**Kick-off: hand-held data collection gripper**

Robotics laboratories want people to demonstrate handling tasks without a robot in the room. We will build a two-finger gripper that a person holds and squeezes while it records the grip. Volume is 50 a year.

**Use**
- The jaws open 100 mm, as on the robot's gripper, close fully, and keep their faces parallel throughout.
- It holds a 0.5 kg object at a comfortable 60 N squeeze, and survives a 200 N squeeze.
- It records jaw width within 2 mm in any attitude, and the shape of the contact at both fingertips.
- Worn contact faces must be replaceable with a screwdriver, without cutting wires.
- It runs 2.5 hours on a charge, at 5 V.
- Ready to use, it weighs at most 1.1 kg and fits a case bay 320 high, 280 long and 200 mm wide.
- It is used indoors, at 10 to 35 °C.

**Equipment it must carry**
- GoPro HERO 11 with its 155° lens, on the usual folding fingers: 3 mm thick, M5 cross screw. It must see both fingertips at every jaw width.
- Meta Quest 3 Touch Plus controller, held rigidly for position tracking. Its grip is oval, about 27 x 30 mm at the end and 33 x 37 mm 46 mm further up.
- Orange Pi 3B computer: 89 x 56 mm board, holes 58 x 49 mm apart, about 4 W.

**Maker**
A small 3D-printing workshop. It has no steel mould tools, and one technician assembles each unit with hand tools.

**Design reasoning**

**What the hand has to give**

The grip decides most of this. Holding 0.5 kg by friction between two pads takes 4.9 N. At 7 N a finger, the pads need a friction coefficient of 4.9 / (2 × 7) = 0.35, which soft silicone should give. So I want 7 N a finger from a 60 N squeeze, at every width up to 100 mm. The 200 N squeeze sizes the pins and the handle.

**Keeping the faces parallel**

The first choice is between straight slides and swinging links. A slide must move each finger 50 mm inside a half-width of 100 mm, which leaves about 40 mm of guide. The pad works some 60 mm ahead of it. With dry printed plastic at 0.3, the guide adds 2 × 0.3 × 60 / 40 = 0.9 of the finger force as friction. Nearly half the squeeze would be lost.

I take a parallelogram for each finger instead. Two links of 59 mm turn on body pivots, and the finger holder joins their ends, so it cannot rotate. The inner pivots are 33 mm apart. The outer ones are 65 mm apart and 17.5 mm further back. The links swing from 9° inward to 44° outward, which opens the pads to 2 × (16.5 + 59 sin 44° − 7.3) = 100.4 mm. Links of 45 mm would need 77° of swing instead of 53°, and about half as much trigger stroke again.

The links are PLA, 24.4 mm high in a 25 mm space between bottom plate and top cover. Each turns on a 6 mm shoulder screw carried at both ends. The 30 mm shoulder passes through cover and link into the plate and tightens against its own nut, steel on steel, so the screw cannot pinch the link. Printed holes are not accurate enough for a linkage that magnifies play, so the bores are reamed to 6.05 mm, and to 4.05 mm at the fingers.

**From trigger to finger**

A sliding trigger pushes two 33.5 mm drive links. These turn cranks on the outer links, with a crank radius of 13.2 mm. As the jaws close, the drive links spread from 52° to 25° off the cross direction, so the push in each rises from 30 / sin 52° = 38 N to 30 / sin 25.3° = 70 N. Without losses that is 10 to 15 N a finger, strongest when shut.

The losses are real. The hand pulls about 80 mm below the drive links, so the trigger wants to tip. If it bore on its nose and a bare tail, 66 mm apart, dry plastic at 0.3 would take 2 × 0.3 × 80 / 66 = 0.7 of the squeeze, and at a friction of about 0.4 it would jam. I give it two PTFE discs, one in the groove of the handle's foot and one under the cover, 59.5 mm apart lengthwise. Each carries 60 × 80 / 59.5 = 81 N. At a friction of 0.08 they take 13 N together, and the return spring takes another 5 to 9 N. About 7 to 10 N a finger remains, before pin friction.

The trigger travels 18.9 mm. Its nose stops on a post when open, and the fingertips stop each other when shut. Another 6 mm is left before the trigger meets the spring cup, so thin objects still get the whole grip.

At 200 N each drive link carries at most 100 / sin 25.3° = 234 N. Taken at the middle of its 8.95 mm pin, that bends the pin to 234 × 7.7 / 70 = 26 MPa, across the layers. The notch at its 0.5 mm root fillet comes on top, and that peak must be worked out before release. I make these two links in sintered PA12, which I take at about 42 MPa in that direction.

**A handle that is pulled apart**

The trigger's tipping load pushes down on the foot and tries to tear the grip off it. The handle is printed upright, which makes the trigger's groove a clean top face but puts this pull across the layers. Blends of 6 mm at the foot and 3 mm at the flange spread it. I estimate 14 MPa at 200 N, against 25 MPa for PLA across its layers. This needs a proof test.

**Seeing the contact**

A force sensor under each pad would give one number, and the brief asks for a shape. So each fingertip holds a small camera looking through an acrylic window and 3 mm of clear silicone at a 3 mm milky layer under a black skin. Where an object presses the milky layer thin, it looks darker. White LEDs light it. The silicone is poured into the printed shell, so no steel mould is needed. Four screws, reached from outside, release the shell with its window and pads. Camera and LEDs stay on the holder, so no wire is touched. A silicone bead seals the wires' notch. If it lapped even 1.5 mm onto the shell, each change would need a knife and a fresh bead, so it is smoothed flush with the holder's face and cures before the shell goes on. Should a whole finger have to come off, its ribbon and LED wires unplug on the cover.

**Measuring the width**

One magnetic encoder sits over the right inner pivot. A 12-bit turn gives 4096 × 53 / 360 = 603 counts, or 0.17 mm of opening each on average. The limit is joint play. I estimate an error of up to 1.7 mm when the empty tool is rolled on its side. Preload springs would take the play out but add to the squeeze, so I leave them off.

**Finding room for the equipment**

The GoPro clevis stands 19 mm left of centre, which brings the lens to the middle. The camera is tilted 35° down towards the pads. The controller stands on four thick posts. Its end seats in a cup, and a slit collar with a rubber liner clamps the taper.

The computer lies crosswise behind the body. With the power bank behind it, the tool would be about 283 mm long, which misses the bay. I put the bank in a tunnel under the computer, held by foam bands. That mount is PETG, since the computer warms it, and a heat sink stands on the processor, away from the bank.

The bank feeds the computer through one USB lead. The computer feeds both fingertip cameras, the LEDs and the encoder. Four pins of the computer's header are clipped and blocked in the plug, so it fits in one place only. The finger leads arch over the links with slack and are clipped to the cover.

**Making and building fifty a year**

At this volume printing suits nearly every body part. The bores of plate and cover are reamed in one jig, so the pivots line up. The acrylic windows are laser-cut. Screws, nuts, PTFE discs and ready-made electronics are bought. The LED boards, the encoder board and the return spring are made to my drawings.

Assembly starts with the nuts, pressed into plate and handle, and the handle screwed on. The trigger goes down through the plate's slot with its spring held back by a 2 mm key, which is then drawn. The finished arms are laid in, then the drive links, lower one first. The cover closes everything with four shoulder screws and two M3 screws. Mount, encoder, computer, bank, controller and camera follow from outside. To reach the linkage, the technician removes the outside equipment and then the cover.

**Check against the brief**

- Opening 100 mm: to be tested. The sizes give 100.4 mm, but an error of 0.1 mm at the trigger's nose changes that by 0.5 mm, enough to miss. The nose must then be filed back until the jaws reach 100 mm.
- Closing fully: met. With the links 8.97° inward, 2 × (16.5 − 59 sin 8.97° − 7.3) = 0 mm is left between the pads, and the trigger could go 6 mm further.
- Faces parallel: not shown under load, where play lets the pads turn slightly. I have to work out that angle and ask the buyer how much is allowed.
- 0.5 kg at 60 N: to be tested. The calculation gives about 7 N at the weakest width before pin friction, so the pads need somewhat more than 0.35.
- 200 N squeeze: to be tested. The drive links' pins, at 26 of 42 MPa without their notch, and the handle's foot, at 14 of 25 MPa, are the weak spots.
- Width within 2 mm: to be tested. The estimated error is 1.7 mm.
- Contact shape at both fingertips: to be tested on cast pads, and in daylight, which the bare seam between bead and shell must keep out.
- Contact faces changed with a screwdriver: met. Four screws hold each and no wire is cut. The sealing bead is 3.9 mm deep and starts 3.9 mm behind the holder's face, so 3.9 − 3.9 = 0 mm of it laps onto the shell, and it stays whole.
- 2.5 hours: to be tested. 5 Ah × 3.7 V × 0.85 / 6 W = 2.6 hours, a thin margin. The GoPro and the controller run on their own cells, which the bank does not charge, and the GoPro's may run out first. If it lasts less than 2.5 hours, may the user change it halfway? That is a question for the buyer.
- 5 V: met for all that the power bank feeds except the encoder, which gets 3.3 V from the computer.
- 1.1 kg: to be weighed. I estimate 0.96 kg, about half of it bought equipment.
- Case bay: met, at about 278 high, 247 long with the jaws shut and the rear lead's loop included, and 174 mm wide.
- Camera sees both fingertips: to be tested from open to shut.
- Camera and computer fixings: met as drawn. Gaps of 3.2 mm take the camera's 3 mm fingers, a 5.3 mm hole takes the M5 screw, and the computer's posts stand 58 × 49 mm apart, like its holes.
- Controller held rigidly: to be tested. The cup must be tried on a real controller, and the tracking offset set again after a change of its cell.
- 10 to 35 °C indoors: to be tested with the computer at full load.

One more weakness stays open: on its narrow foot the tool tips at about 5°, so it is laid down and not stood up. If the buyer can't work that way, the foot must grow.

design.py (build123d, millimetres) builds the pieces and their assembly, and ends with product, the parts list, where each made piece names the folder of its shop programs. Its other words: bodies: what moves as one, the first standing still; joins: how the copies of a body hold; joints: a tree, each at 0 in the pose drawn; stops: copies that meet at the end of a range; loops: pins that close a linkage; springs: their two ends; cables: drawn only; order: each copy with the way it comes from, and how far; show: about six seconds of the product at work; stands: false if it is held, hung or bolted down; in_place: wound, tied or threaded where it sits; yearly: how many are made in a year; spec: the ratings, loads, sizes and flows of such a product; tools: tool points with their payload. Part 1 of 2:

FILE: design.py
"""Hand-held data collection gripper, standing on its handle with the jaws open toward -y."""

from math import acos, asin, atan2, cos, degrees, hypot, radians, sin

from build123d import *


ADD, CUT = Mode.ADD, Mode.SUBTRACT
SIDES = (1, -1)  # right, left
PLAY = 0.3  # between printed faces that pass each other
SLIDE = 0.1  # on the trigger's glide pads
HEAD_PLAY = 0.15  # on each side of the trigger's head, which guides it; the blade, printed on supports, runs free in its slot
RUN = 0.05  # across a reamed bore and its pin: the linkage shows such play 4.6 times over at the finger
PRESS = 0.08  # by which a nut or glide pad is wider than its pocket
LEAD_IN, ROOT_R, EDGE = 0.4, 0.5, 0.6
TIGHT = 0.06

# Linkage; x and y from the middle of the inner pivots
INNER = (16.5, 0)
OUTER = (32.5, 17.5)
PAIR = (OUTER[0] - INNER[0], OUTER[1] - INNER[1])  # short side of the parallelogram
LINK, LINK_W, LINK_H, CHEEK = 59, 12, 24.4, 5.2
LINK_WINDOWS, FORK_FROM = ((7.5, 20.5), (25, 42)), 47
CRANK_BACK, CRANK_SIDE, CRANK_D, CRANK_H, CRANK_BORE = 12.5, 4.2, 14, 16, 9
DRIVE, DRIVE_H, EYE_D, EYE_BORE, EYE_H, EYE_STEP = 33.5, 8, 17, 8, 3.9, 12
PIN_D, PIN_L, PIN_HEAD = CRANK_BORE - RUN, 15, 11
KEY_AT, KEY_W, KEY_DEPTH = 13.7, 6.2, 1.8  # the magnet carrier's leg in the right inner link

# Fasteners
BIG_D, BIG_L, BIG_THREAD, BIG_HEAD = 6, 30, 9.5, (9.5, 4)  # shoulder screw, M5 end
SMALL_D, SMALL_L, SMALL_THREAD, SMALL_HEAD = 4, 18, 3.7, (5.5, 2.3)  # shoulder screw, M3 end
BIG_BORE, SMALL_BORE, SMALL_SINK = BIG_D + RUN, SMALL_D + RUN, 2.6
SMALL_SEAT = LINK_H - SMALL_SINK - SMALL_L  # each shoulder is tightened against its nut, steel on steel: M5 to 1.5 N m, M3 to 0.4
M3_HOLE, M5_HOLE, M3_POCKET, M5_POCKET, M3_HEAD_BORE = 3.3, 5.3, 5.8, 8.3, 6.2
M3_SINK_D, M3_SINK_H, M3_PAN = 6.72, 1.86, (5.6, 2.4)  # heads of ISO 10642 and ISO 7045
M3_NUT, M5_NUT = (5.5, 2.4), (8, 4.7)  # ISO 4032: across flats, height
TAP_D, TAP_PILOT, TAP_HOLE, TAP_SINK, TAP_DEPTH = 2.2, 1.7, 2.4, 4.6, 8.6  # ST2.2 tapping screws

# Bottom plate; z from its top face
BODY_HALF, BODY_FRONT, BODY_REAR, PLATE_T = 87, -41, 41, 8
BODY_KNEE, BODY_SHOULDER, BODY_R = -12, 63.5, 30
ROOM = LINK_H + 2 * PLAY  # between plate and cover
WALL, LIP = 4.5, 2.2
WING_FROM, WING_BULGE, WING_FRONT = 65.5, 71, -8.5
REAR_WALL_END, REAR_WALL_BACK = 56.5, 42
SLOT_W, SLOT_REAR = 13, 35
POST_FACE, POST_HALF, POST_HOLE_Y = -28.3, (2.6, 5), -32.5  # the front post stops the trigger
CRANK_RECESS, SIDE_BOSSES = (22.5, 38), ((37.5, 2), (37.5, 21))
GUIDE_IN, GUIDE_T, GUIDE_FRONT, GUIDE_H = 10, 3, 9.5, 12.4
TAB_HALF, TAB_FRONT, TAB_REAR, TAB_T, TAB_R, TAB_SCREW = 20.5, 37, 53, 4.4, 6, (13.5, 46)
RECESS_DEPTH = 4
RECESS = ((71.5, 45), (46, 45), (46, 36.5), (36.5, 36.5, 6), (39, 24.5, 6), (52, 16, 9), (12, -18, 9), (22, -29.5, 8), (56, -21, 55), (71.5, -5, 15))
SPARE_HOLES = ((77, -9.5), (71, -34))
HANDLE_SCREWS = ((26.5, 25), (30.5, -34))
HANDLE_SINK, TAB_NUT_SEAT = 4.2, -2.4
CUP_D, CUP_BORE, CUP_FROM, CUP_FLOOR, CUP_TO, SPRING_Z = 12.4, 9.6, 42, 49, 52, 8
MOUNT_SCREW, SHELF_X, SHELF_REAR, SHELF_R = (24.5, 56), (12, 39), 64, 4  # two low shelves behind the rear wall carry the computer mount

# Top cover; z from its underside
COVER_T, COVER_CHAMFER, COVER_STEP = 3.2, 0.8, -15
COVER_NOTCH = ((-90, -6.5), (-63, -1, 2), (-65.5, 13.5, 2), (-90, 13.5))
ARC_SLOT = (9, 17.7, -120, -24)  # radii and angles about the right inner pivot
ENCODER_PITCH, ENCODER_TURN, ENCODER_POST_D, ENCODER_POST_H = 16, -19, 5.8, 10.6
THICK_POSTS, THICK_AT, THICK_TURN, THICK_D, THICK_H = (58, 23), (-31, 12.5), 11.5, 7.4, 6.6
CLEVIS_AT, CLEVIS_W, CLEVIS_L, CLEVIS_H, CLEVIS_ROOT, CLEVIS_AXIS = (-19, -17.5), 18, 15, 30, 12, 20.5
PRONG, PRONG_GAP, PRONG_DROP, PRONG_BEVEL = 3, 3.2, 3.4, 0.8  # GoPro mount; the middle prong is the shorter
PRONG_R, CLEVIS_NUT_SINK = 2, 2.8  # the camera tilts down past the prongs' round front corners

# Handle; z from the floor
HANDLE_H, FLANGE_T, FLANGE_HALF, FLANGE_REAR, FLANGE_WEB = 101, 5, 32.5, 34.5, 1.4
FLANGE_ARM = ((-13.5, 12), (37.5, -53, 5.8), 14)  # y and radius where it leaves the channel, its tip, y where it meets the side
FOOT_W, FOOT_FRONT, FOOT_REAR, FOOT_T, FOOT_R, GROOVE_FLOOR = 49, -37, 50, 8, 17, 2.6
CHANNEL_W, GRIP_W, GRIP_R = 13.6, 27, 10
FOOT_BLEND, NECK_BLEND = 6, 3  # at the grip's ends, where a squeeze pulls across the layers
GRIP = ((FOOT_T, 1.5, 42), (22, 1.5, 39.5), (50, 0, 37.5), (82, -1.5, 34), (HANDLE_H - FLANGE_T, -2, 34.4))  # z, front, back
CHANNEL_BACK = ((35, GROOVE_FLOOR), (28.5, 87.5), (33, HANDLE_H))
DECK = HANDLE_H + PLATE_T  # height of the plate's top face

# Trigger; y from the peg, z from the plate's top face
# Squeezed, it slides on two PTFE pads, in the foot's groove and under the cover; the nose stays off the plate, where it would jam.
NOSE, TAIL, HEAD_W, HEAD_LOW, BLADE_T = 25.6, 41, 2 * (GUIDE_IN - HEAD_PLAY), PLAY, SLOT_W - 2 * PLAY
HEAD_TOP, NOTCH, NOTCH_Z, PEG_D = ROOM - PLAY, (-6.3, 25.5), 16.5, EYE_BORE - RUN
PROW = (15.5, 4)  # y and radius of the point in which the tail meets the notch
BLADE_END = GROOVE_FLOOR + PLAY - DECK
BLADE = ((-24, 2), (-24.5, -7.5), (-39.5, -21), (-32.5, BLADE_END), (-1.5, BLADE_END), (-8.5, -18.5), (-2, 2))
TAIL_RISE, TOE = (18, 7.2), 3  # where the head's underside starts to rise, and how far; the level end
BLADE_HOLLOW = (8.4, 0.8)  # in the blade's end: wide, deep
GLIDE_D, GLIDE_T, BLADE_GLIDE_Y, TAIL_GLIDE_Y = 8, 4, -26.5, 33
GLIDE_SINK = GLIDE_T + SLIDE - PLAY
OVERTRAVEL = 6  # left before the trigger meets the spring cup, so that the fingertips always stop it
DRIVE_Z = HEAD_TOP - DRIVE_H
SPRING_D, SPRING_WIRE, SPRING_COILS, SPRING_FREE, SPRING_SEAT = 9, 0.7, 21, 88, -12
KEEPER_D, KEEPER_Y = 2.5, 13  # a 2 mm key in this hole holds the spring in its bore while the trigger is put in

# Finger holder; x and y from its inner pivot, z from its middle
LUG_H, LUG_FRONT, LUG_SIDE, BRIDGE_REAR, BRIDGE_KNEE = 13.5, -14, 13.5, -5.5, -10.5
CRADLE_FACE, CRADLE_T, CRADLE_R = 17.5, 7, 1.8
SENSOR_L, SENSOR_H, SENSOR_R = 33, 24, 2
SENSOR_Y = LUG_FRONT - PLAY - SENSOR_L / 2
EYELET, EYELET_DEPTH, WIRE_NOTCH = 9, 4, (6.5, 2.4)  # pocket of the tactile camera, way of its ribbon
PINS, STAND_D, STAND_H, TIP_D = (25, 14), 3.2, 4, 2
SHELL_SCREWS, SHELL_SINK = (15, 15), 4.2

# Tactile fingertip (9DTact); z from the cradle's face
LED_BOARD, LED_R, LED_HOLE, LED_PADS, TIP_HOLE = (29.4, 20.4, 1), 1, 8, (3.6, 8), TIP_D + 0.4
# Clear gel fills the shell to its rim. On it stands a soft translucent layer under a black skin: where that layer is pressed thin, it turns darker.
SHELL_WALL, WINDOW, WINDOW_Z, GEL_T, TRANSLUCENT_T, SKIN_T = 1.5, (28, 19, 2), 16, 3, 3, 0.8
WINDOW_R, WINDOW_LEDGE, GEL = 1, 1, (WINDOW[0] + 0.4, WINDOW[1] + 0.4)
RIM_H, RIM_LAND, RIM_NECK, SKIN_R = 2, 0.5, 1.2, 1.8  # the rim is bevelled back to a neck, in which the skin is keyed against peeling
SHELL_BOSS, SEAL_H, LEAD_D = (4.6, 7.6), 3, 2.6
RIBBON, RIBBON_Z, LED_WIRE_D, LED_WIRE_AT = (6, 0.3), -2, 0.9, (1.8, -0.8)
GEL_Z = WINDOW_Z + WINDOW[2]
SHELL_H = GEL_Z + GEL_T
TIP_H = SHELL_H + TRANSLUCENT_T + SKIN_T
PAD = TIP_H - CRADLE_FACE  # how far the skin stands inside the holder's inner pivot

# Computer mount; y from the ends of its ears, z from its underside
MOUNT_Y, MOUNT_X, MOUNT_L, MOUNT_H, EAR_L, EAR_R = 50, (-39, 33.5), 58, 29, 16.5, 6
TUNNEL_Y, TUNNEL_Z = (22, 56), (2, 26.5)
COMPUTER_HOLES, COMPUTER_AT, STANDOFF_D, STANDOFF_H = (58, 49), (-3, 29), 6.5, 3  # Raspberry Pi hole pattern
MOUNT_NUT_Z, RAMP, BRACE = 8.6, (-28, 17.5), (3, 20)  # ramp: x of its top, z of its foot; brace: thick, high
MOUNT_WINDOW, CARD_NOTCH = ((-28.5, 12.5), (28.5, 47)), (23, (8, 31))
LEAD_SLOT_X, LEAD_SLOT_Z = (-6, 3.5), (5, 12.5, 18)

# Magnet carrier; z from the underside of its leg
MAGNET, CAP_D, CAP_ROOF, ARM_DROP = (5, 2), 15, 0.8, 0.6
CAP_BORE, MAGNET_BORE = BIG_HEAD[0] + 0.2, MAGNET[0] + 0.1  # the pivot screw's head centres the cap, and the cap the magnet
CARRIER_Z = PLAY + LINK_H - KEY_DEPTH
CAP_LOW = ROOM + COVER_T + 1.2 - CARRIER_Z
CAP_CEILING = ROOM + COVER_T + BIG_HEAD[1] + 0.8 - CARRIER_Z
CAP_TOP = CAP_CEILING + CAP_ROOF + MAGNET[1]
CARRIER_SEAT, CARRIER_BORE, KEY_BOSS = 4, 4.4, 2.8  # the boss takes its screw under the link's cheek

# Electronics
ENCODER_BOARD, ENCODER_R, ENCODER_SOCKET_Y = (23, 23, 1.6), 2, 7.6
PH_PITCH, PH_ENDS, PH_T, PH_H, PH_FLOOR, PH_GRIP = 2, 1.9, 4.5, 6, 1.5, 2  # JST PH sockets and plugs
COMPUTER, COMPUTER_SHIFT, PROCESSOR_AT, PROCESSOR = (89, 56, 1.6), -12, (2, -2), (15, 15, 1.4)
SINK, SINK_BASE, SINK_FINS, SINK_FIN_T = (25, 25, 15), 2, 7, 1
BRIDGE, BRIDGE_AT, BRIDGE_SOCKET_X, RIBBON_SOCKET = (32, 16, 2.2), (58, -20), -10, (10, 4, 2)  # the tactile cameras' USB boards, with their foam tape
PITCH, HEADER_PIN, HEADER_Y, HEADER_BASE, HEADER_WAYS, HEADER_PLUG_H = 2.54, 0.64, -24.5, 2.5, 7, 14
KEY_PINS = (7, 10, 12, 13)  # clipped off the header and blocked in its plug, which then fits in one place only
USB_A, USB_C = (12, 4.5, 9), (8.3, 2.5, 6)  # wide, high, deep
USB_FACE, USB_Y, USB_Z, POWER_IN = -58.5, (-19, -1), (5.4, 13.8), (21.5, 29, 3.2)
USB_EXIT, POWER_PLUG_L = (7, 16), 15  # where the leads leave the plugs
BANK, BANK_R, BAND_W, BAND_T, BAND_AT = (92, 31.3, 21.8), 4, 9, 2, 29  # the tunnel squeezes the foam bands by a third
THUMBSCREW_L = 21
CAMERA, CAMERA_LIFT, CAMERA_TILT, LENS_AT = (71.8, 28, 50.8), 11.5, 35, (19.5, 35)  # so tilted, it sees both pads from open to shut
CONTROLLER = ((0, 13.5, 15, 0), (46, 16.5, 18.5, -1), (60, 17.2, 20, -2.5), (78, 19, 23, -6), (92, 23, 26, -10), (103, 24, 25, -12))  # z, half axes, y
CONTROLLER_END_R, SLEEVE_Y, SLEEVE_WALL, SLEEVE_DEPTH, LINER_T, LINER_Z = 9, 8, 2.8, 44, 1, (12, 42)
SLEEVE_BASE, SLEEVE_SEAT, SLEEVE_SLIT, SLEEVE_RELIEF = 5, 3, 4, (25, 27)
CLAMP_Y, CLAMP_Z, CLAMP_HALF, CLAMP_NUT_X = 25.5, 43, 8, -5
CLIP_Y, CLIP_X, CLIP_WAY = -35, (BRIDGE_AT[0], 36), (6.4, 1.4, 2.6)  # x for ribbon and LED lead; wide, high, height of its middle
LED_SOCKET_Y = -14


def swing_at(peg_y):
    """Outward angle of the links, with the trigger's peg at peg_y."""
    crank, span = hypot(CRANK_BACK, CRANK_SIDE), hypot(OUTER[0], OUTER[1] - peg_y)
    corner = acos((span**2 + crank**2 - DRIVE**2) / (2 * span * crank))
    return degrees(atan2(OUTER[0], peg_y - OUTER[1]) - corner - atan2(CRANK_SIDE, CRANK_BACK))


def crank_pin(swing):
    a = radians(swing)
    return OUTER[0] - CRANK_BACK * sin(a) - CRANK_SIDE * cos(a), OUTER[1] + CRANK_BACK * cos(a) - CRANK_SIDE * sin(a)


def drive_angle(swing):
    """Between the right drive link and +x."""
    return degrees(acos(crank_pin(swing)[0] / DRIVE))


PEG_OPEN = POST_FACE + NOSE
OPEN = swing_at(PEG_OPEN)
SHUT = degrees(asin((PAD - INNER[0]) / LINK))
TRAVEL = crank_pin(SHUT)[1] - DRIVE * sin(radians(drive_angle(SHUT))) - PEG_OPEN
SPRING_FRONT = PEG_OPEN + SPRING_SEAT
SPRING_FITTED = CUP_FLOOR - SPRING_FRONT
SHOULDER_SEAT = ROOM + COVER_T - BIG_L
FORK = CUP_FROM - PEG_OPEN - TRAVEL - OVERTRAVEL  # from here on the trigger's head straddles the cup


def both(*points):
    """The points, and their mirror images on the left."""
    return [(s * x, y) for x, y in points for s in SIDES]


def corners(pattern):
    return [(s * pattern[0] / 2, t * pattern[1] / 2) for t in SIDES for s in SIDES]


def outline(*points):
    """A polygon; a third number rounds that corner."""
    with BuildSketch() as sketch:
        Polygon(*[p[:2] for p in points], align=None)
        for x, y, radius in (p for p in points if len(p) == 3):
            fillet(sketch.vertices().sort_by_distance((x, y, 0))[0], radius)
    return sketch.sketch


def symmetric(*points):
    """An outline from its right half."""
    return outline(*points, *[(-p[0], *p[1:]) for p in reversed(points)])


def block(x, y, z, mode=ADD):
    """A box between two values on each axis."""
    with Locations(tuple(sum(v) / 2 for v in (x, y, z))):
        Box(*(abs(v[1] - v[0]) for v in (x, y, z)), mode=mode)


def about(middle, size):
    return middle - size / 2, middle + size / 2


def rounds(places, d, z, mode=ADD, plane=Plane.XY):
    """Bosses or bores between two heights."""
    with Locations(*[plane * Pos(*p, sum(z) / 2) for p in places]):
        Cylinder(d / 2, abs(z[1] - z[0]), mode=mode)


def cones(places, d, z, mode=CUT, plane=Plane.XY):
    """Countersinks and lead-ins: diameter d[0] at the lower height z[0], d[1] at z[1]."""
    with Locations(*[plane * Pos(*p, sum(z) / 2) for p in places]):
        Cone(d[0] / 2, d[1] / 2, z[1] - z[0], mode=mode)


def lead_in(places, d, z, up=True, plane=Plane.XY):
    """The chamfer on a bore's upper or lower mouth."""
    wide = d + 2 * LEAD_IN
    cones(places, (d, wide) if up else (wide, d), (z - LEAD_IN, z) if up else (z, z + LEAD_IN), plane=plane)


def hexagons(places, flats, z, mode=CUT, plane=Plane.XY):
    """Nut pockets and sockets, with their corners along x."""
    with BuildSketch(plane.offset(min(z))) as sketch:
        with Locations(*places):
            RegularPolygon(flats / 2, 6, major_radius=False)
    extrude(sketch.sketch, abs(z[1] - z[0]), mode=mode)


def nut_pockets(places, size, seat, mouth, plane=Plane.XY):
    """Wide at the mouth, and tight where the nut sits: pushed home, it stays there."""
    flats, height = size
    way = 1 if mouth > seat else -1
    tight = seat + way * min(height, abs(mouth - seat) - LEAD_IN)
    wide = tight + way * LEAD_IN
    hexagons(places, flats - PRESS, (seat, tight), plane=plane)
    for place in places:
        with BuildSketch() as narrow:
            RegularPolygon((flats - PRESS) / 2, 6, major_radius=False)
        with BuildSketch() as open_end:
            RegularPolygon((flats + PLAY) / 2, 6, major_radius=False)
        loft([plane * Pos(*place, z) * sketch.sketch for z, sketch in ((tight, narrow), (wide, open_end))], mode=CUT)
    if abs(mouth - wide) > 0.01:
        hexagons(places, flats + PLAY, (wide, mouth), plane=plane)


def slab(size, radius, z, at=(0, 0), mode=ADD, plane=Plane.XY):
    """A rounded rectangle between two heights."""
    with BuildSketch(plane.offset(min(z))) as sketch:
        with Locations(at):
            RectangleRounded(size[0], size[1], radius)
    extrude(sketch.sketch, abs(z[1] - z[0]), mode=mode)


def edges_at(part, z):
    return part.edges().filter_by_position(Axis.Z, z - 0.01, z + 0.01).filter_by(lambda e: e.bounding_box().size.Z < 0.01)


def circles_at(part, z, d):
    return edges_at(part, z).filter_by(GeomType.CIRCLE).filter_by(lambda e: abs(2 * e.radius - d) < 0.01)


def body_outline(inset=0):
    """The housing seen from above, shared by plate, walls and cover."""
    whole = symmetric((BODY_HALF, BODY_FRONT, 8), (BODY_HALF, BODY_KNEE, 15), (BODY_SHOULDER, BODY_REAR, BODY_R))
    with BuildSketch() as sketch:
        add(whole)
        if inset:
            offset(amount=-inset)
    return sketch.sketch


ALONG_Y = Plane(origin=(0, 0, 0), x_dir=(-1, 0, 0), z_dir=(0, 1, 0))  # its y is the product's z
PIVOTS = both(INNER, OUTER)
ENCODER_HOLES = [p for p in corners((ENCODER_PITCH, ENCODER_PITCH)) if p != (ENCODER_PITCH / 2, -ENCODER_PITCH / 2)]
ENCODER_PLANE = Plane(Pos(*INNER) * Rot(0, 0, ENCODER_TURN))
THICK_PLANE = Plane(Pos(*THICK_AT) * Rot(0, 0, THICK_TURN))


def make_bottom_plate():
    with BuildSketch() as wing:
        add(outline((WING_FROM, 0), (BODY_HALF, 0), (BODY_HALF, BODY_REAR), (WING_FROM, BODY_REAR)))
        add(body_outline(WALL), mode=CUT)
        add(outline((WING_BULGE, 20), (WING_BULGE, WING_FRONT, 12), (BODY_HALF, WING_FRONT), (BODY_HALF, 20)))
        add(body_outline(), mode=Mode.INTERSECT)
    with BuildSketch() as rear_wall:
        add(outline((GUIDE_IN, 20), (REAR_WALL_END, 20), (REAR_WALL_END, REAR_WALL_BACK), (TAB_HALF, REAR_WALL_BACK), (TAB_HALF, TAB_REAR, TAB_R), (GUIDE_IN, TAB_REAR)))
        add(body_outline(WALL), mode=CUT)
    with BuildPart() as wing_lip:  # the lips locate the cover
        with BuildSketch():
            add(body_outline())
            add(body_outline(LIP), mode=CUT)
        extrude(amount=COVER_T)
        fillet(edges_at(wing_lip, COVER_T), EDGE)
        extrude(wing.sketch, COVER_T, mode=Mode.INTERSECT)
    with BuildPart() as rear_lip:
        with BuildSketch():
            add(outline((TAB_HALF + PLAY, 20), (REAR_WALL_END, 20), (REAR_WALL_END, REAR_WALL_BACK), (TAB_HALF + PLAY, REAR_WALL_BACK)))
            add(body_outline(LIP), mode=CUT)
        extrude(amount=COVER_T)
        fillet(edges_at(rear_lip, COVER_T), EDGE)
    with BuildPart() as part:
        extrude(body_outline(), -PLATE_T)
        chamfer(edges_at(part, -PLATE_T), 3)
        extrude(outline(*RECESS), -RECESS_DEPTH, mode=CUT)
        fillet(edges_at(part, -RECESS_DEPTH).filter_by(lambda e: e.center().Y < 30 and e.center().X < 70 and body_outline(1).is_inside((e.center().X, e.center().Y))), 1.5)
        split(bisect_by=Plane.YZ)
        extrude(Pos(Z=-RECESS_DEPTH) * wing.sketch, ROOM + RECESS_DEPTH)
        extrude(Pos(Z=-PLATE_T) * rear_wall.sketch, ROOM + PLATE_T)
        add([Pos(Z=ROOM) * lip.part for lip in (wing_lip, rear_lip)])
        block((0, GUIDE_IN), (BODY_REAR - WALL, CUP_TO), (-PLATE_T, 0))
        extrude(outline((GUIDE_IN + LEAD_IN, GUIDE_FRONT), (GUIDE_IN + GUIDE_T - EDGE, GUIDE_FRONT), (GUIDE_IN + GUIDE_T, GUIDE_FRONT + EDGE), (GUIDE_IN + GUIDE_T, BODY_REAR),
                        (GUIDE_IN, BODY_REAR), (GUIDE_IN, GUIDE_FRONT + LEAD_IN)), GUIDE_H)
        block(CRANK_RECESS, (BODY_REAR - WALL, BODY_REAR - WALL + 2), (0, CRANK_H + 1.2), CUT)
        extrude(outline(*[(x, REAR_WALL_BACK) for x in SHELF_X], *[(x, SHELF_REAR, SHELF_R) for x in reversed(SHELF_X)]), -PLATE_T)
        cones(SIDE_BOSSES, (7.5, 4.5), (REAR_WALL_END, REAR_WALL_END + 1.5), ADD, Plane.YZ)
        rounds(SIDE_BOSSES, 2.5, (REAR_WALL_END - 5, REAR_WALL_END + 1.5), CUT, Plane.YZ)
        mirror(about=Plane.YZ)
        block(about(0, SLOT_W), (POST_FACE, SLOT_REAR), (-PLATE_T, 0), CUT)
        extrude(symmetric((POST_HALF[0], BODY_FRONT), (POST_HALF[1], POST_FACE)), ROOM)  # tapered like the shut links
        rounds([(0, POST_HOLE_Y)], 3.5, (ROOM - 8, ROOM), CUT)
        block(about(0, 7), (CUP_FROM, CUP_TO), (0, SPRING_Z))
        rounds([(0, SPRING_Z)], CUP_D, (CUP_FROM, CUP_TO), ADD, ALONG_Y)
        rounds([(0, SPRING_Z)], CUP_BORE, (CUP_FROM, CUP_FLOOR), CUT, ALONG_Y)
        lead_in([(0, SPRING_Z)], CUP_BORE, CUP_FROM, up=False, plane=ALONG_Y)
        rounds(PIVOTS, BIG_BORE, (-PLATE_T, 0), CUT)
        lead_in(PIVOTS, BIG_BORE, 0)
        nut_pockets(PIVOTS, M5_NUT, SHOULDER_SEAT, -PLATE_T)  # the nuts steady the pivots' lower ends
        rounds(both(*HANDLE_SCREWS), M3_HEAD_BORE, (-HANDLE_SINK, 0), CUT)
        rounds(both(*HANDLE_SCREWS, *SPARE_HOLES, MOUNT_SCREW), M3_HOLE, (-PLATE_T, 0), CUT)
        hexagons(both(*SPARE_HOLES), M3_POCKET, (-PLATE_T, -3))
        cones(both(MOUNT_SCREW), (M3_SINK_D, 3), (-PLATE_T, -PLATE_T + M3_SINK_H))
        rounds(both(TAB_SCREW), M3_HOLE, (-PLATE_T, ROOM), CUT)
        nut_pockets(both(TAB_SCREW), M3_NUT, TAB_NUT_SEAT, -PLATE_T)
    return part.part


def make_top_cover():
    inner, outer, start, end = ARC_SLOT
    with BuildSketch() as front:
        add(body_outline())
        add(symmetric((BODY_HALF, COVER_STEP), (BODY_HALF, BODY_REAR)), mode=CUT)
    with BuildPart() as tab:
        extrude(symmetric((TAB_HALF, TAB_FRONT), (TAB_HALF, TAB_REAR, TAB_R)), TAB_T)
        fillet(edges_at(tab, TAB_T), 1)
        chamfer(edges_at(tab, 0).filter_by(lambda e: e.center().Y > TAB_FRONT + 1), COVER_CHAMFER)
    with BuildSketch(Plane.XZ) as slot_section:
        with Locations(((inner + outer) / 2, 0)):
            Rectangle(outer - inner, 4 * COVER_T)
    with BuildPart() as part:
        extrude(body_outline(LIP + PLAY), COVER_T)
        chamfer(edges_at(part, 0), COVER_CHAMFER)
        extrude(front.sketch, COVER_T)
        extrude(outline(*COVER_NOTCH), COVER_T, mode=CUT)
        add(tab.part)
        posts = ((ENCODER_PLANE, ENCODER_HOLES, ENCODER_POST_D, ENCODER_POST_H), (THICK_PLANE, corners(THICK_POSTS), THICK_D, THICK_H))
        for plane, places, d, height in posts:
            rounds(places, d, (COVER_T, COVER_T + height), ADD, plane)
            fillet(circles_at(part, COVER_T, d), 1)
            fillet(circles_at(part, COVER_T + height, d), EDGE)
            rounds(places, TAP_PILOT, (COVER_T + height - TAP_DEPTH, COVER_T + height), CUT, plane)
            lead_in(places, TAP_PILOT, COVER_T + height, plane=plane)
        revolve(Pos(*INNER) * Rot(0, 0, start) * slot_section.sketch, Axis((*INNER, 0), (0, 0, 1)), end - start, mode=CUT)
        x, y = CLEVIS_AT
        top = COVER_T + CLEVIS_H
        fore, aft = about(y, CLEVIS_L)
        extrude(Plane.YZ.offset(x) * outline((fore, COVER_T), (aft, COVER_T), (aft, top), (fore, top, PRONG_R)), CLEVIS_W / 2, both=True)
        for side in SIDES:
            block(about(x + side * (PRONG + PRONG_GAP) / 2, PRONG_GAP), about(y, CLEVIS_L), (COVER_T + CLEVIS_ROOT, top), CUT)
        mouth = symmetric((PRONG / 2 + PRONG_GAP, top - PRONG_DROP), (PRONG / 2 + PRONG_GAP + PRONG_BEVEL, top))  # leads the camera's fingers in
        extrude(Pos(x, y) * Plane.XZ.location * mouth, CLEVIS_L / 2, both=True, mode=CUT)
        axis = [(y, COVER_T + CLEVIS_AXIS)]
        rounds(axis, M5_HOLE, about(x, CLEVIS_W), CUT, Plane.YZ)
        nut_pockets(axis, M5_NUT, x + CLEVIS_W / 2 - CLEVIS_NUT_SINK, x + CLEVIS_W / 2, Plane.YZ)
        rounds(PIVOTS, BIG_BORE, (0, COVER_T), CUT)
        lead_in(PIVOTS, BIG_BORE, COVER_T)
        rounds(both(TAB_SCREW), M3_HOLE, (0, TAB_T), CUT)
        cones(both(TAB_SCREW), (3, M3_SINK_D), (TAB_T - M3_SINK_H, TAB_T))
    return part.part


def make_handle():
    under = HANDLE_H - FLANGE_T
    half = CHANNEL_W / 2
    flange = symmetric((half, 0), (half, *FLANGE_ARM[0]), FLANGE_ARM[1], (FLANGE_HALF, FLANGE_ARM[2]), (FLANGE_HALF, FLANGE_REAR))
    with BuildPart() as arms:
        extrude(Pos(Z=under) * flange, FLANGE_T)
        for z, radius in ((under, 1.5), (HANDLE_H, EDGE)):
            fillet(edges_at(arms, z).filter_by(lambda e: abs(e.center().X) > half + 0.01), radius)
    with BuildPart() as grip:
        for z, front, back in GRIP:
            with BuildSketch(Plane.XY.offset(z)):
                with Locations((0, (front + back) / 2)):
                    RectangleRounded(GRIP_W, back - front, GRIP_R)
        loft()
        ceiling = (about(0, FOOT_W), (FOOT_FRONT, FOOT_REAR), (under, HANDLE_H))
        block(*ceiling)
        fillet(edges_at(grip, under).filter_by(lambda e: abs(e.center().X) < GRIP_W / 2 + 1 and abs(e.center().Y) < FLANGE_REAR), NECK_BLEND)
        block(*ceiling, CUT)
        block(about(0, FOOT_W), (FLANGE_REAR, FOOT_REAR), (under - NECK_BLEND, under), CUT)  # the blend ends flush with the flange
    with BuildPart() as part:
        extrude(symmetric((FOOT_W / 2, FOOT_FRONT, FOOT_R), (FOOT_W / 2, FOOT_REAR, FOOT_R)), FOOT_T)
        fillet(edges_at(part, FOOT_T), 2)
        chamfer(edges_at(part, 0), 2)
        add(grip.part)
        fillet(edges_at(part, FOOT_T).filter_by(lambda e: abs(e.center().X) < GRIP_W / 2 + 1 and 0 < e.center().Y < GRIP[0][2] + 0.5), FOOT_BLEND)
        add(arms.part)
        block(about(0, GRIP_W), (GRIP[-1][1] - NECK_BLEND, 0), (under, under + FLANGE_T / 2))  # the flange's inner edges are square over the blend
        channel = outline((FOOT_FRONT, HANDLE_H), (FOOT_FRONT, GROOVE_FLOOR), *CHANNEL_BACK)
        extrude(Plane.YZ * channel, half, both=True, mode=CUT)
        mouth = symmetric((half, HANDLE_H - 1.4), (half + 1.4, HANDLE_H))  # leads the blade in
        extrude(Plane.XZ.offset(-CHANNEL_BACK[-1][0]) * mouth, CHANNEL_BACK[-1][0] - FOOT_FRONT, mode=CUT)
        bevel = symmetric((half, FOOT_T - EDGE), (half + EDGE, FOOT_T))  # on the groove's edges, ahead of the blend
        extrude(Plane.XZ.offset(FOOT_BLEND - GRIP[0][1]) * bevel, -FOOT_FRONT, mode=CUT)
        hexagons(PIVOTS, M5_POCKET, (HANDLE_H - 3, HANDLE_H))
        rounds(PIVOTS, 6, (under - NECK_BLEND, HANDLE_H), CUT)
        rounds(both(*HANDLE_SCREWS), M3_HOLE, (under, HANDLE_H), CUT)
        nut_pockets(both(*HANDLE_SCREWS), M3_NUT, HANDLE_H - FLANGE_WEB, under)
    return part.part


def make_trigger():
    half, peg, peg_top, (start, rise) = HEAD_W / 2, [(0, 0)], HEAD_TOP - SLIDE, TAIL_RISE
    low_pad, high_pad, hollow = [(0, BLADE_GLIDE_Y)], [(0, TAIL_GLIDE_Y)], (BLADE_END, BLADE_END + BLADE_HOLLOW[1])
    with BuildPart() as blade:
        extrude(Plane.YZ * outline(*BLADE), BLADE_T / 2, both=True)
        fillet(blade.edges().filter_by(lambda e: e.length > 60 and e.center().Y < -30), 5)
        block(about(0, BLADE_HOLLOW[0]), (BLADE_GLIDE_Y, 0), hollow, CUT)
        rounds(low_pad, BLADE_HOLLOW[0], hollow, CUT)
        rounds(low_pad, GLIDE_D - PRESS, (BLADE_END, BLADE_END + GLIDE_SINK), CUT)
        cones(low_pad, (BLADE_HOLLOW[0], GLIDE_D - PRESS), (hollow[1], hollow[1] + LEAD_IN))
    with BuildPart() as part:
        extrude(Pos(Z=HEAD_LOW) * symmetric((half, -NOSE, 8), (half, TAIL, 1)), HEAD_TOP - HEAD_LOW)
        chamfer(edges_at(part, HEAD_LOW).filter_by(lambda e: e.center().Y < TAIL), 0.8)
        extrude(Plane.YZ * outline((start, HEAD_LOW), (TAIL, HEAD_LOW), (TAIL, rise), (TAIL - TOE, rise)), half, both=True, mode=CUT)
        notch = outline((-half, NOTCH[0]), (half, NOTCH[0]), (half, NOTCH[1]), (0, *PROW), (-half, NOTCH[1]))
        extrude(Pos(Z=NOTCH_Z) * notch, HEAD_TOP - NOTCH_Z, mode=CUT)
        rounds(peg, EYE_D + 1, (NOTCH_Z, HEAD_TOP), CUT)
        rounds(peg, PEG_D, (NOTCH_Z, peg_top))
        fillet(circles_at(part, NOTCH_Z, PEG_D), ROOT_R)
        fillet(circles_at(part, peg_top, PEG_D), 1)
        rounds(high_pad, GLIDE_D - PRESS, (HEAD_TOP - GLIDE_SINK, HEAD_TOP), CUT)
        lead_in(high_pad, GLIDE_D - PRESS, HEAD_TOP)
        rounds([(0, SPRING_Z)], CUP_BORE, (SPRING_SEAT, TAIL), CUT, ALONG_Y)  # guides the spring
        rounds([(0, KEEPER_Y)], KEEPER_D, (SPRING_Z - CUP_BORE / 2 - EDGE, NOTCH_Z), CUT)
        block(about(0, 11), (0, TAIL), (0, 1.6), CUT)
        rounds([(0, SPRING_Z)], CUP_D + 4 * PLAY, (FORK, TAIL), CUT, ALONG_Y)
        block(about(0, CUP_D + 4 * PLAY), (FORK, TAIL), (0, SPRING_Z), CUT)
        lead_in([(0, SPRING_Z)], CUP_BORE, FORK, plane=ALONG_Y)
        add(blade.part)
    return part.part


def long_link(crank=0, keyed=False):
    """Along +x from the body pivot. crank: the side to which the crank leans, if it has one."""
    pivot, end = [(0, 0)], [(LINK, 0)]
    with BuildPart() as part:
        with BuildSketch():
            SlotCenterPoint((LINK / 2, 0), end[0], LINK_W)
        extrude(amount=LINK_H)
        if crank:
            pin = [(-CRANK_BACK, crank * CRANK_SIDE)]
            with BuildSketch() as web:
                add(outline((0, crank * LINK_W / 2), (-CRANK_BACK, crank * LINK_W / 2), (-CRANK_BACK - 1.7, crank * (CRANK_SIDE - 6.7)), (-1.5, -crank * 5.7)))
                with Locations(*pin):
                    Circle(CRANK_D / 2)
                fillet(web.vertices().sort_by_distance((CRANK_D / 2 - CRANK_BACK, crank * LINK_W / 2, 0))[0], 8)
            extrude(web.sketch, CRANK_H)
            rounds(pin, CRANK_BORE, (0, CRANK_H), CUT)
            lead_in(pin, CRANK_BORE, CRANK_H)
        for span in (*LINK_WINDOWS, (FORK_FROM, LINK + LINK_W)):
            block(span, about(0, LINK_W), (CHEEK, LINK_H - CHEEK), CUT)
        rounds(pivot, BIG_BORE, (0, LINK_H), CUT)
        lead_in(pivot, BIG_BORE, LINK_H)
        rounds(end, M3_HEAD_BORE, (LINK_H - SMALL_SINK, LINK_H), CUT)
        rounds(end, SMALL_BORE, (0, LINK_H), CUT)
        nut_pockets(end, M3_NUT, SMALL_SEAT, 0)  # the nut steadies the pivot's lower end
        if keyed:
            block(about(KEY_AT, KEY_W + PLAY), about(0, KEY_W + PLAY), (LINK_H - KEY_DEPTH, LINK_H), CUT)
            key, under = [(KEY_AT, 0)], LINK_H - CHEEK
            cones(key, (TAP_SINK + 1, TAP_SINK + 1 + 2 * KEY_BOSS), (under - KEY_BOSS, under), ADD)
            rounds(key, TAP_PILOT, (under - KEY_BOSS, LINK_H), CUT)
    return part.part


def make_outer_link_right():
    return long_link(crank=-1)


def make_outer_link_left():
    return long_link(crank=1)


def make_inner_link_right():
    return long_link(keyed=True)


def make_inner_link_left():
    return long_link()


def drive_link(eye_z, width, neck):
    """Along +x from the eye, which takes half the height so that two share one peg. The bar runs from width to neck."""
    eye, pin = [(0, 0)], [(DRIVE, 0)]
    with BuildSketch() as bar:
        add(outline((EYE_STEP, -width / 2), (DRIVE, -neck / 2), (DRIVE, neck / 2), (EYE_STEP, width / 2)))
        with Locations(*pin):
            Circle(PIN_HEAD / 2)
        if neck < PIN_HEAD:
            fillet(bar.vertices().filter_by(lambda v: EYE_STEP + 1 < v.X < DRIVE), 8)
    with BuildPart() as part:
        extrude(bar.sketch, DRIVE_H)
        extrude(Pos(Z=eye_z) * outline((3.5, -7.7), (EYE_STEP, -width / 2), (EYE_STEP, width / 2), (3.5, 7.7)), EYE_H)
        rounds(eye, EYE_D, (eye_z, eye_z + EYE_H))
        rounds(eye, EYE_BORE, (0, DRIVE_H), CUT)
        lead_in(eye, EYE_BORE, eye_z, up=False)
        rounds(pin, PIN_D, (-PIN_L, 0))
        fillet(circles_at(part, 0, PIN_D), ROOT_R)
        chamfer(edges_at(part, -PIN_L), LEAD_IN)
    return part.part


def make_drive_link_right():
    return drive_link(0, 7.5, 7.5)


def make_drive_link_left():
    return drive_link(DRIVE_H - EYE_H, 9, PIN_HEAD)


def sensor_plane(side):
    """On the cradle's face: z toward the other finger, y up."""
    return Plane(origin=(side * CRADLE_FACE, SENSOR_Y, 0), x_dir=(0, -side, 0), z_dir=(-side, 0, 0))


def finger_holder(ramp):
    """The right holder, with the ramp behind its cradle on top (1) or underneath (-1)."""
    r, back, face = LINK_W / 2, CRADLE_FACE + CRADLE_T, sensor_plane(1)
    with BuildSketch() as lug:
        add(outline((-r, 0), (-r, LUG_FRONT), (CRADLE_FACE, LUG_FRONT), (CRADLE_FACE, LUG_FRONT - 2), (back, LUG_FRONT - 2), (back, BRIDGE_KNEE), (CRADLE_FACE, BRIDGE_REAR),
                    (LUG_SIDE, BRIDGE_REAR), (LUG_SIDE, 2, 6), (PAIR[0] + 5, PAIR[1] - 3.3), PAIR, (PAIR[0] - 5.5, PAIR[1] - 2), (PAIR[0] - 5.5, 12, 3), (4.5, 5, 3), (0, r - 0.1)))
        with Locations((0, 0), PAIR):
            Circle(r)
    low, high = ramp * LUG_H / 2, ramp * (SENSOR_H / 2 - SENSOR_R)
    with BuildPart() as slope:
        extrude(lug.sketch, high)
        extrude(Plane.YZ * outline((LUG_FRONT - 2, 0), (BRIDGE_REAR, 0), (BRIDGE_REAR, low), (LUG_FRONT, high), (LUG_FRONT - 2, high)), back, both=True, mode=Mode.INTERSECT)
        extrude(Plane.XZ * outline((LUG_SIDE, 0), (back, 0), (back, high), (CRADLE_FACE, high), (LUG_SIDE, low)), back, both=True, mode=Mode.INTERSECT)
    with BuildPart() as part:
        slab((SENSOR_L, SENSOR_H), SENSOR_R, (-CRADLE_T, 0), plane=face)
        fillet(part.edges().group_by(Axis.X)[-1], CRADLE_R)
        extrude(lug.sketch, LUG_H / 2, both=True)
        add(slope.part)
        slab((EYELET, EYELET), 0.5, (-EYELET_DEPTH, 0), mode=CUT, plane=face)
        block((CRADLE_FACE, CRADLE_FACE + WIRE_NOTCH[1]), about(SENSOR_Y, WIRE_NOTCH[0]), (0, SENSOR_H), CUT)
        rounds(corners(PINS), STAND_D, (0, STAND_H), ADD, face)
        rounds(corners(PINS), TIP_D, (STAND_H, STAND_H + 1.6), ADD, face)
        rounds(corners(SHELL_SCREWS), TAP_HOLE, (-CRADLE_T, 0), CUT, face)
        rounds(corners(SHELL_SCREWS), TAP_SINK, (-CRADLE_T, SHELL_SINK - CRADLE_T), CUT, face)
        rounds([(0, 0), PAIR], SMALL_BORE, about(0, LUG_H), CUT)
        lead_in([(0, 0), PAIR], SMALL_BORE, LUG_H / 2)
    return part.part


def make_finger_holder_right():
    return finger_holder(ramp=1)


def make_finger_holder_left():
    right = finger_holder(ramp=-1)
    with BuildPart() as part:
        add(right)
        mirror(about=Plane.YZ, mode=Mode.REPLACE)
    return part.part


COMPUTER_POSTS = [(COMPUTER_AT[0] + x, COMPUTER_AT[1] + y) for x, y in corners(COMPUTER_HOLES)]


def make_computer_mount():
    left, right = MOUNT_X
    x, y = MOUNT_SCREW[0], MOUNT_SCREW[1] - MOUNT_Y
    inner = x - EAR_R
    with BuildPart() as part:
        extrude(outline((left, 0), (-inner, 0, EAR_R), (-inner, EAR_L), (inner - 1, EAR_L), (inner - 1, 0, EAR_R), (right, 0), (right, MOUNT_L), (left, MOUNT_L)), MOUNT_H)
        chamfer(edges_at(part, 0).sort_by(Axis.Y)[-1], 1.6)
        extrude(Plane.XZ * outline((RAMP[0], MOUNT_H), (-inner, RAMP[1]), (-inner, MOUNT_H)), -EAR_L, mode=CUT)
        block((right - BRACE[0], right), (REAR_WALL_BACK + 0.2 - MOUNT_Y, 1), (0, BRACE[1]))  # braces against the rear wall
        block((CARD_NOTCH[0], right), CARD_NOTCH[1], (TUNNEL_Z[1] - 0.5, MOUNT_H), CUT)  # clears the memory card
        block(*MOUNT_WINDOW, (TUNNEL_Z[1], MOUNT_H), CUT)
        block((LEAD_SLOT_X[0], right), (TUNNEL_Y[1], MOUNT_L), LEAD_SLOT_Z[1:], CUT)
        block(LEAD_SLOT_X, (TUNNEL_Y[1], MOUNT_L), LEAD_SLOT_Z[:2], CUT)
        rounds(COMPUTER_POSTS, STANDOFF_D, (MOUNT_H - 2, MOUNT_H + STANDOFF_H))
        fillet(circles_at(part, MOUNT_H + STANDOFF_H, STANDOFF_D), EDGE)
        rounds(COMPUTER_POSTS, TAP_PILOT, (MOUNT_H - 2.5, MOUNT_H + STANDOFF_H), CUT)
        lead_in(COMPUTER_POSTS, TAP_PILOT, MOUNT_H + STANDOFF_H)
        (fore, aft), (floor, roof) = TUNNEL_Y, TUNNEL_Z
        extrude(Plane.YZ * outline((fore, floor), (aft, floor, 2), (aft, roof, 2), (fore, roof)), -left, both=True, mode=CUT)  # takes the power bank
        nut = (MOUNT_NUT_Z, MOUNT_NUT_Z + 2.8)
        rounds(both((x, y)), M3_HOLE, (0, 15), CUT)
        nut_pockets([(-x, y)], M3_NUT, *nut)
        hexagons([(x, y)], M3_NUT[0] - PRESS, nut)
        rounds([(-x, y)], 6.8, (nut[1], MOUNT_H), CUT)
        way_in = outline((inner - 1, y - M3_POCKET / 2 - LEAD_IN), (x, y - (M3_NUT[0] - PRESS) / 2), (x, y + (M3_NUT[0] - PRESS) / 2), (inner - 1, y + M3_POCKET / 2 + LEAD_IN))
        extrude(Pos(Z=nut[0]) * way_in, nut[1] - nut[0], mode=CUT)  # the second nut is pushed in from the side
    return part.part


def make_magnet_carrier():
    cap, key, arm_top = [(0, 0)], [(KEY_AT, 0)], CAP_TOP - ARM_DROP
    with BuildPart() as part:
        slab((KEY_W, KEY_W), EDGE, (0, CAP_TOP), key[0])
        chamfer(edges_at(part, 0), LEAD_IN)
        rounds(cap, CAP_D, (CAP_LOW, CAP_TOP))
        block((0, KEY_AT), about(0, KEY_W - EDGE), (CAP_LOW, arm_top))
        rounds(cap, CAP_BORE, (CAP_LOW, CAP_CEILING), CUT)  # runs on the screw's head
        lead_in(cap, CAP_BORE, CAP_LOW, up=False)
        rounds(cap, MAGNET_BORE, (CAP_TOP - MAGNET[1], CAP_TOP), CUT)
        lead_in(cap, MAGNET_BORE, CAP_TOP)
        rounds(key, TAP_HOLE, (0, CAP_TOP), CUT)
        rounds(key, CARRIER_BORE, (CARRIER_SEAT, CAP_TOP), CUT)
    return part.part


def make_return_spring():
    with BuildPart() as part:
        rounds([(0, 0)], SPRING_D, (0, SPRING_FITTED))
        rounds([(0, 0)], SPRING_D - 2 * SPRING_WIRE, (0, SPRING_FITTED), CUT)
    return part.part


def controller_grip(grow, z, end_r=0):
    """The tapered end of the controller's grip between two heights, larger by grow all round."""
    with BuildPart() as part:
        for height in z:
            _, across, along, y = (low + (high - low) * height / CONTROLLER[1][0] for low, high in zip(*CONTROLLER[:2]))
            with BuildSketch(Plane.XY.offset(height)):
                with Locations((0, y)):
                    Ellipse(across + grow, along + grow)
        loft(ruled=True)
        if end_r:
            fillet(edges_at(part, z[0]), end_r)
    return part.part


IN_SLEEVE = Pos(0, SLEEVE_Y, SLEEVE_BASE)


def make_controller_holder():
    # A base on the four thick posts. The controller's round end seats in the cup, and the slit collar clamps its grip through a rubber liner
    top, (relief, jaws), tip = SLEEVE_BASE + SLEEVE_DEPTH, SLEEVE_RELIEF, SLEEVE_Y + CLAMP_Y + 4.5
    screw = [(SLEEVE_Y + CLAMP_Y, CLAMP_Z)]
    pivots = [tuple(THICK_PLANE.to_local_coords(Vector(-x, y)))[:2] for x, y in (INNER, OUTER)]
    sleeve, cup = controller_grip(LINER_T + SLEEVE_WALL, (-SLEEVE_BASE, SLEEVE_DEPTH)), controller_grip(SLIDE, (0, SLEEVE_DEPTH), CONTROLLER_END_R)
    bore = controller_grip(LINER_T, (LINER_Z[0], SLEEVE_DEPTH + 1))
    with BuildPart() as part:
        slab((THICK_POSTS[0] + 8, THICK_POSTS[1] + 8), 4, (0, SLEEVE_BASE))
        add(IN_SLEEVE * sleeve)
        extrude(Plane.YZ * outline((SLEEVE_Y + 15, jaws), (SLEEVE_Y + 20, jaws), (tip, CLAMP_Z - 4), (tip, top, 3), (SLEEVE_Y + 15, top)), CLAMP_HALF, both=True)
        add([IN_SLEEVE * bore, IN_SLEEVE * cup], mode=CUT)
        block(about(0, SLEEVE_SLIT), (SLEEVE_Y, tip), (relief, top), CUT)
        block(about(0, THICK_POSTS[0]), (SLEEVE_Y + 2, tip), SLEEVE_RELIEF, CUT)  # frees the two jaws from the cup
        rounds(pivots, BIG_HEAD[0] + 1, (0, SLEEVE_BASE), CUT)  # the left pivot screws come out through these
        rounds(screw, M3_HOLE, (-CLAMP_HALF, CLAMP_HALF), CUT, Plane.YZ)
        nut_pockets(screw, M3_NUT, CLAMP_NUT_X, -CLAMP_HALF, Plane.YZ)
        rounds(corners(THICK_POSTS), TAP_HOLE, (0, SLEEVE_BASE), CUT)
        rounds(corners(THICK_POSTS), TAP_SINK, (SLEEVE_SEAT, SLEEVE_BASE), CUT)
    return part.part

def make_sleeve_liner():
    outside, inside = controller_grip(LINER_T, LINER_Z), controller_grip(0, (LINER_Z[0] - 1, LINER_Z[1] + 1))
    with BuildPart() as part:
        add(outside)
        add(inside, mode=CUT)
        block(about(0, SLEEVE_SLIT), (0, CLAMP_Y), LINER_Z, CUT)
    return part.part


def tip_section(inset, z):
    """The fingertip's outline, so much smaller all round."""
    with BuildSketch(Plane.XY.offset(z)) as sketch:
        RectangleRounded(SENSOR_L - 2 * inset, SENSOR_H - 2 * inset, SENSOR_R - inset)
    return sketch.sketch


def tip_rim():
    """The top of the shell, hanging from z = 0: a straight land over a bevelled neck."""
    with BuildPart() as part:
        loft([tip_section(RIM_NECK, -RIM_H), tip_section(SKIN_T, -RIM_LAND)])
        extrude(tip_section(SKIN_T, -RIM_LAND), RIM_LAND)
    return part.part


def make_sensor_shell():
    # Keeps stray light out; its bosses pass the LED board and seat on the cradle
    inside = (SENSOR_L - 2 * SHELL_WALL, SENSOR_H - 2 * SHELL_WALL)
    d, bosses, rim = SHELL_BOSS[0], (0, SHELL_BOSS[1]), tip_rim()
    with BuildPart() as part:
        extrude(tip_section(0, 0), SHELL_H - RIM_H)
        add(Pos(Z=SHELL_H) * rim)
        slab(inside, 1, (0, WINDOW_Z - 1.5), mode=CUT)
        slab([size - 2 * WINDOW_LEDGE for size in WINDOW[:2]], 1, (0, WINDOW_Z), mode=CUT)
        slab(GEL, WINDOW_R, (WINDOW_Z, SHELL_H), mode=CUT)
        for x, y in corners(SHELL_SCREWS):
            block(about(x, d), (y, y / abs(y) * inside[1] / 2), bosses)
        rounds(corners(SHELL_SCREWS), d, bosses)
        rounds(corners(SHELL_SCREWS), TAP_PILOT, bosses, CUT)
        lead_in(corners(SHELL_SCREWS), TAP_PILOT, 0, up=False)
    return part.part


def make_sensor_window():
    with BuildPart() as part:
        slab(WINDOW, WINDOW_R, (0, WINDOW[2]))
    return part.part


def make_sensor_gel():
    with BuildPart() as part:
        slab(GEL, WINDOW_R, (0, GEL_T))
    return part.part


def make_translucent_layer():
    with BuildPart() as part:
        extrude(tip_section(SKIN_T, 0), TRANSLUCENT_T)
        fillet(edges_at(part, TRANSLUCENT_T), SKIN_R - SKIN_T)
    return part.part


def make_sensor_skin():
    """From the shell's rim: a cap over the translucent layer, with a skirt that fills the rim's neck."""
    top, inside = TRANSLUCENT_T + SKIN_T, [make_translucent_layer(), tip_rim()]
    with BuildPart() as part:
        extrude(tip_section(0, -RIM_H), RIM_H + top)
        fillet(edges_at(part, top), SKIN_R)
        add(inside, mode=CUT)
    return part.part


def make_led_board():
    through, notch = (0, LED_BOARD[2]), SHELL_BOSS[0] + 2 * PLAY
    with BuildPart() as part:
        slab(LED_BOARD, LED_R, through)
        for places, d in (([(0, 0)], LED_HOLE), (corners(PINS), TIP_HOLE), (corners(SHELL_SCREWS), notch)):
            rounds(places, d, through, CUT)
        for x, y in corners(SHELL_SCREWS):
            block(about(x, notch), (y, 2 * y), through, CUT)
    return part.part


def make_encoder_board():
    with BuildPart() as part:
        slab(ENCODER_BOARD, ENCODER_R, (0, ENCODER_BOARD[2]))
        rounds(corners((ENCODER_PITCH, ENCODER_PITCH)), TAP_HOLE, (0, ENCODER_BOARD[2]), CUT)
    return part.part


# Bought parts


def shoulder_screw(d, length, thread_d, thread_l, head, key):
    with BuildPart() as part:
        rounds([(0, 0)], head[0], (0, head[1]))
        chamfer(edges_at(part, head[1]), LEAD_IN)
        rounds([(0, 0)], d, (-length, 0))
        rounds([(0, 0)], thread_d, (-length - thread_l, -length))
        chamfer(edges_at(part, -length - thread_l), 0.3)
        hexagons([(0, 0)], key, (0.35 * head[1], head[1]))
    return part.part


def make_body_pivot_screw():
    return shoulder_screw(BIG_D, BIG_L, 5, BIG_THREAD, BIG_HEAD, 4)


def make_holder_pivot_screw():
    return shoulder_screw(SMALL_D, SMALL_L, 3, SMALL_THREAD, SMALL_HEAD, 2)


def pan_screw(d, length, head, point=0.0):
    with BuildPart() as part:
        rounds([(0, 0)], head[0], (0, head[1]))
        fillet(edges_at(part, head[1]), 0.5 * head[1])
        rounds([(0, 0)], d, (point - length, 0))
        if point:
            cones([(0, 0)], (0.4, d), (-length, point - length), ADD)
        for size in ((0.9 * d, 0.22 * d), (0.22 * d, 0.9 * d)):
            block(about(0, size[0]), about(0, size[1]), (0.4 * head[1], head[1]), CUT)
    return part.part


def countersunk_screw(length):
    with BuildPart() as part:
        rounds([(0, 0)], 3, (-length, 0))
        cones([(0, 0)], (3, M3_SINK_D), (-M3_SINK_H, 0), ADD)
        hexagons([(0, 0)], 2, (-1.3, 0))
    return part.part


def nut(d, size):
    with BuildPart() as part:
        hexagons([(0, 0)], size[0], (0, size[1]), ADD)
        with BuildSketch(Plane.XZ):
            add(outline((d / 2, 0), (size[0] / 2, 0), (size[0] * 0.6, d / 8), (size[0] * 0.6, size[1] - d / 8), (size[0] / 2, size[1]), (d / 2, size[1])))
        revolve(axis=Axis.Z, mode=Mode.INTERSECT)
    return part.part


def make_magnet():
    with BuildPart() as part:
        rounds([(0, 0)], MAGNET[0], (0, MAGNET[1]))
    return part.part


def make_tactile_camera():
    with BuildPart() as part:
        slab((EYELET - 0.4, EYELET - 0.4), 0.5, (-EYELET_DEPTH, 1))
        rounds([(0, 0)], LED_HOLE - 1, (1, STAND_H + 1.5))
        cones([(0, 0)], (2, 5), (STAND_H + 0.8, STAND_H + 1.5))
    return part.part


def make_camera_bridge():
    """The tactile camera's ribbon plugs into its front edge, the USB lead into its back."""
    wide, deep, top = BRIDGE
    socket = jst_socket(4)
    with BuildPart() as part:
        slab(BRIDGE, 1, (0, top))
        block(about(0, RIBBON_SOCKET[0]), (-deep / 2, RIBBON_SOCKET[1] - deep / 2), (top, top + RIBBON_SOCKET[2]))
        block(about(5, 7), about(2, 7), (top, top + 1))
        add(BRIDGE_SOCKET * socket)
    return part.part


def make_lead_seal():
    """A bead over the mouth of the cradle's notch: it grips ribbon and wires and keeps daylight out."""
    wide, deep = WIRE_NOTCH
    with BuildPart() as part:
        slab((wide + 4, deep + 3), 2, (0, SEAL_H), (0, -deep / 2))
        fillet(edges_at(part, SEAL_H), 1.2)
        block(about(0, 2 * wide), (0, deep), (0, SEAL_H), CUT)  # flush with the cradle's face, so that the shell comes off without a knife
        block(about(0, RIBBON[0]), about(RIBBON_Z, RIBBON[1]), (0, SEAL_H), CUT)
        rounds(both(LED_WIRE_AT), LED_WIRE_D, (0, SEAL_H), CUT)
    return part.part


def make_glide_pad():
    with BuildPart() as part:
        rounds([(0, 0)], GLIDE_D, (0, GLIDE_T))
    return part.part


def header_pin(pin, columns):
    """Where that pin stands, from the middle of a header or plug of so many columns."""
    return ((columns - 1) / 2 - (pin - 1) // 2) * PITCH, (pin % 2 - 0.5) * PITCH


HEADER_PINS = [header_pin(pin, 20) for pin in range(1, 41) if pin not in KEY_PINS]
BRIDGE_SOCKET = Pos(BRIDGE_SOCKET_X, BRIDGE[1] / 2 - PH_H, BRIDGE[2] + PH_T / 2) * ALONG_Y.location


def make_computer():
    """Orange Pi 3B, about the middle of its holes."""
    top = COMPUTER[2]
    with BuildPart() as part:
        slab(COMPUTER, 3, (0, top), (COMPUTER_SHIFT, 0))
        rounds(corners(COMPUTER_HOLES), 2.7, (0, top), CUT)
        for y in USB_Y:
            block((USB_FACE, USB_FACE + 17.5), about(y, 14.5), (top, top + 16))
            for z in USB_Z:
                block((USB_FACE, USB_FACE + USB_A[2]), about(y, USB_A[0]), about(z, USB_A[1]), CUT)
        block((USB_FACE, USB_FACE + 21), about(17.5, 16), (top, top + 13.5))  # Ethernet
        block((USB_FACE, USB_FACE + 14), about(17.5, 11.8), (top + 2.5, top + 11), CUT)
        x, y, z = POWER_IN
        block(about(x, 9.2), (y - 7.4, y), (top, top + 3.3))
        slab(USB_C, 1.2, (y - USB_C[2], y), (-x, z), CUT, ALONG_Y)
        block(about(1, 15), (y - 11, y), (top, top + 6))  # HDMI
        block(about(1, 14), (y - 8, y), (top + 1, top + 5.4), CUT)
        block(about(-19, 6.5), (y - 12, y), (top, top + 5))  # audio
        rounds([(19, top + 2.6)], 3.5, (y - 10, y), CUT, ALONG_Y)
        for at, size, height in ((PROCESSOR_AT, PROCESSOR, PROCESSOR[2]), ((-16, -2), (10, 15), 1), ((22, -10), (12, 12), 1.6), ((20, 9), (7, 7), 0.9), ((-30, 10), (6, 6), 0.9)):
            block(about(at[0], size[0]), about(at[1], size[1]), (top, top + height))
        block(about(0, 20 * PITCH), about(HEADER_Y, 2 * PITCH), (top, top + HEADER_BASE))
        with Locations(*[(x, HEADER_Y + y, top + HEADER_BASE + 3) for x, y in HEADER_PINS]):
            Box(HEADER_PIN, HEADER_PIN, 6)
    return part.part


def make_heat_sink():
    with BuildPart() as part:
        block(about(0, SINK[0]), about(0, SINK[1]), (0, SINK_BASE))
        with Locations((0, 0, SINK[2] / 2)):
            with GridLocations((SINK[0] - SINK_FIN_T) / (SINK_FINS - 1), 0, SINK_FINS, 1):
                Box(SINK_FIN_T, SINK[1], SINK[2])
    return part.part


def make_header_plug():
    """Crimp housing for pins 1 to 14, with a key in each way whose pin is clipped."""
    with BuildPart() as part:
        block(about(0, HEADER_WAYS * PITCH), about(0, 2 * PITCH), (0, HEADER_PLUG_H))
        with Locations(*[header_pin(pin, HEADER_WAYS) for pin in range(1, 2 * HEADER_WAYS + 1) if pin not in KEY_PINS]):
            Box(HEADER_PIN - TIGHT, HEADER_PIN - TIGHT, HEADER_PLUG_H, mode=CUT)
    return part.part


def jst_socket(ways):
    wide = ways * PH_PITCH + PH_ENDS
    with BuildPart() as part:
        block(about(0, wide), about(0, PH_T), (0, PH_H))
        block(about(0, wide - 1), about(0, PH_T - 1), (PH_FLOOR, PH_H), CUT)
        block(about(0, wide / 2), (0, PH_T), (PH_FLOOR, PH_H), CUT)  # keyway
    return part.part
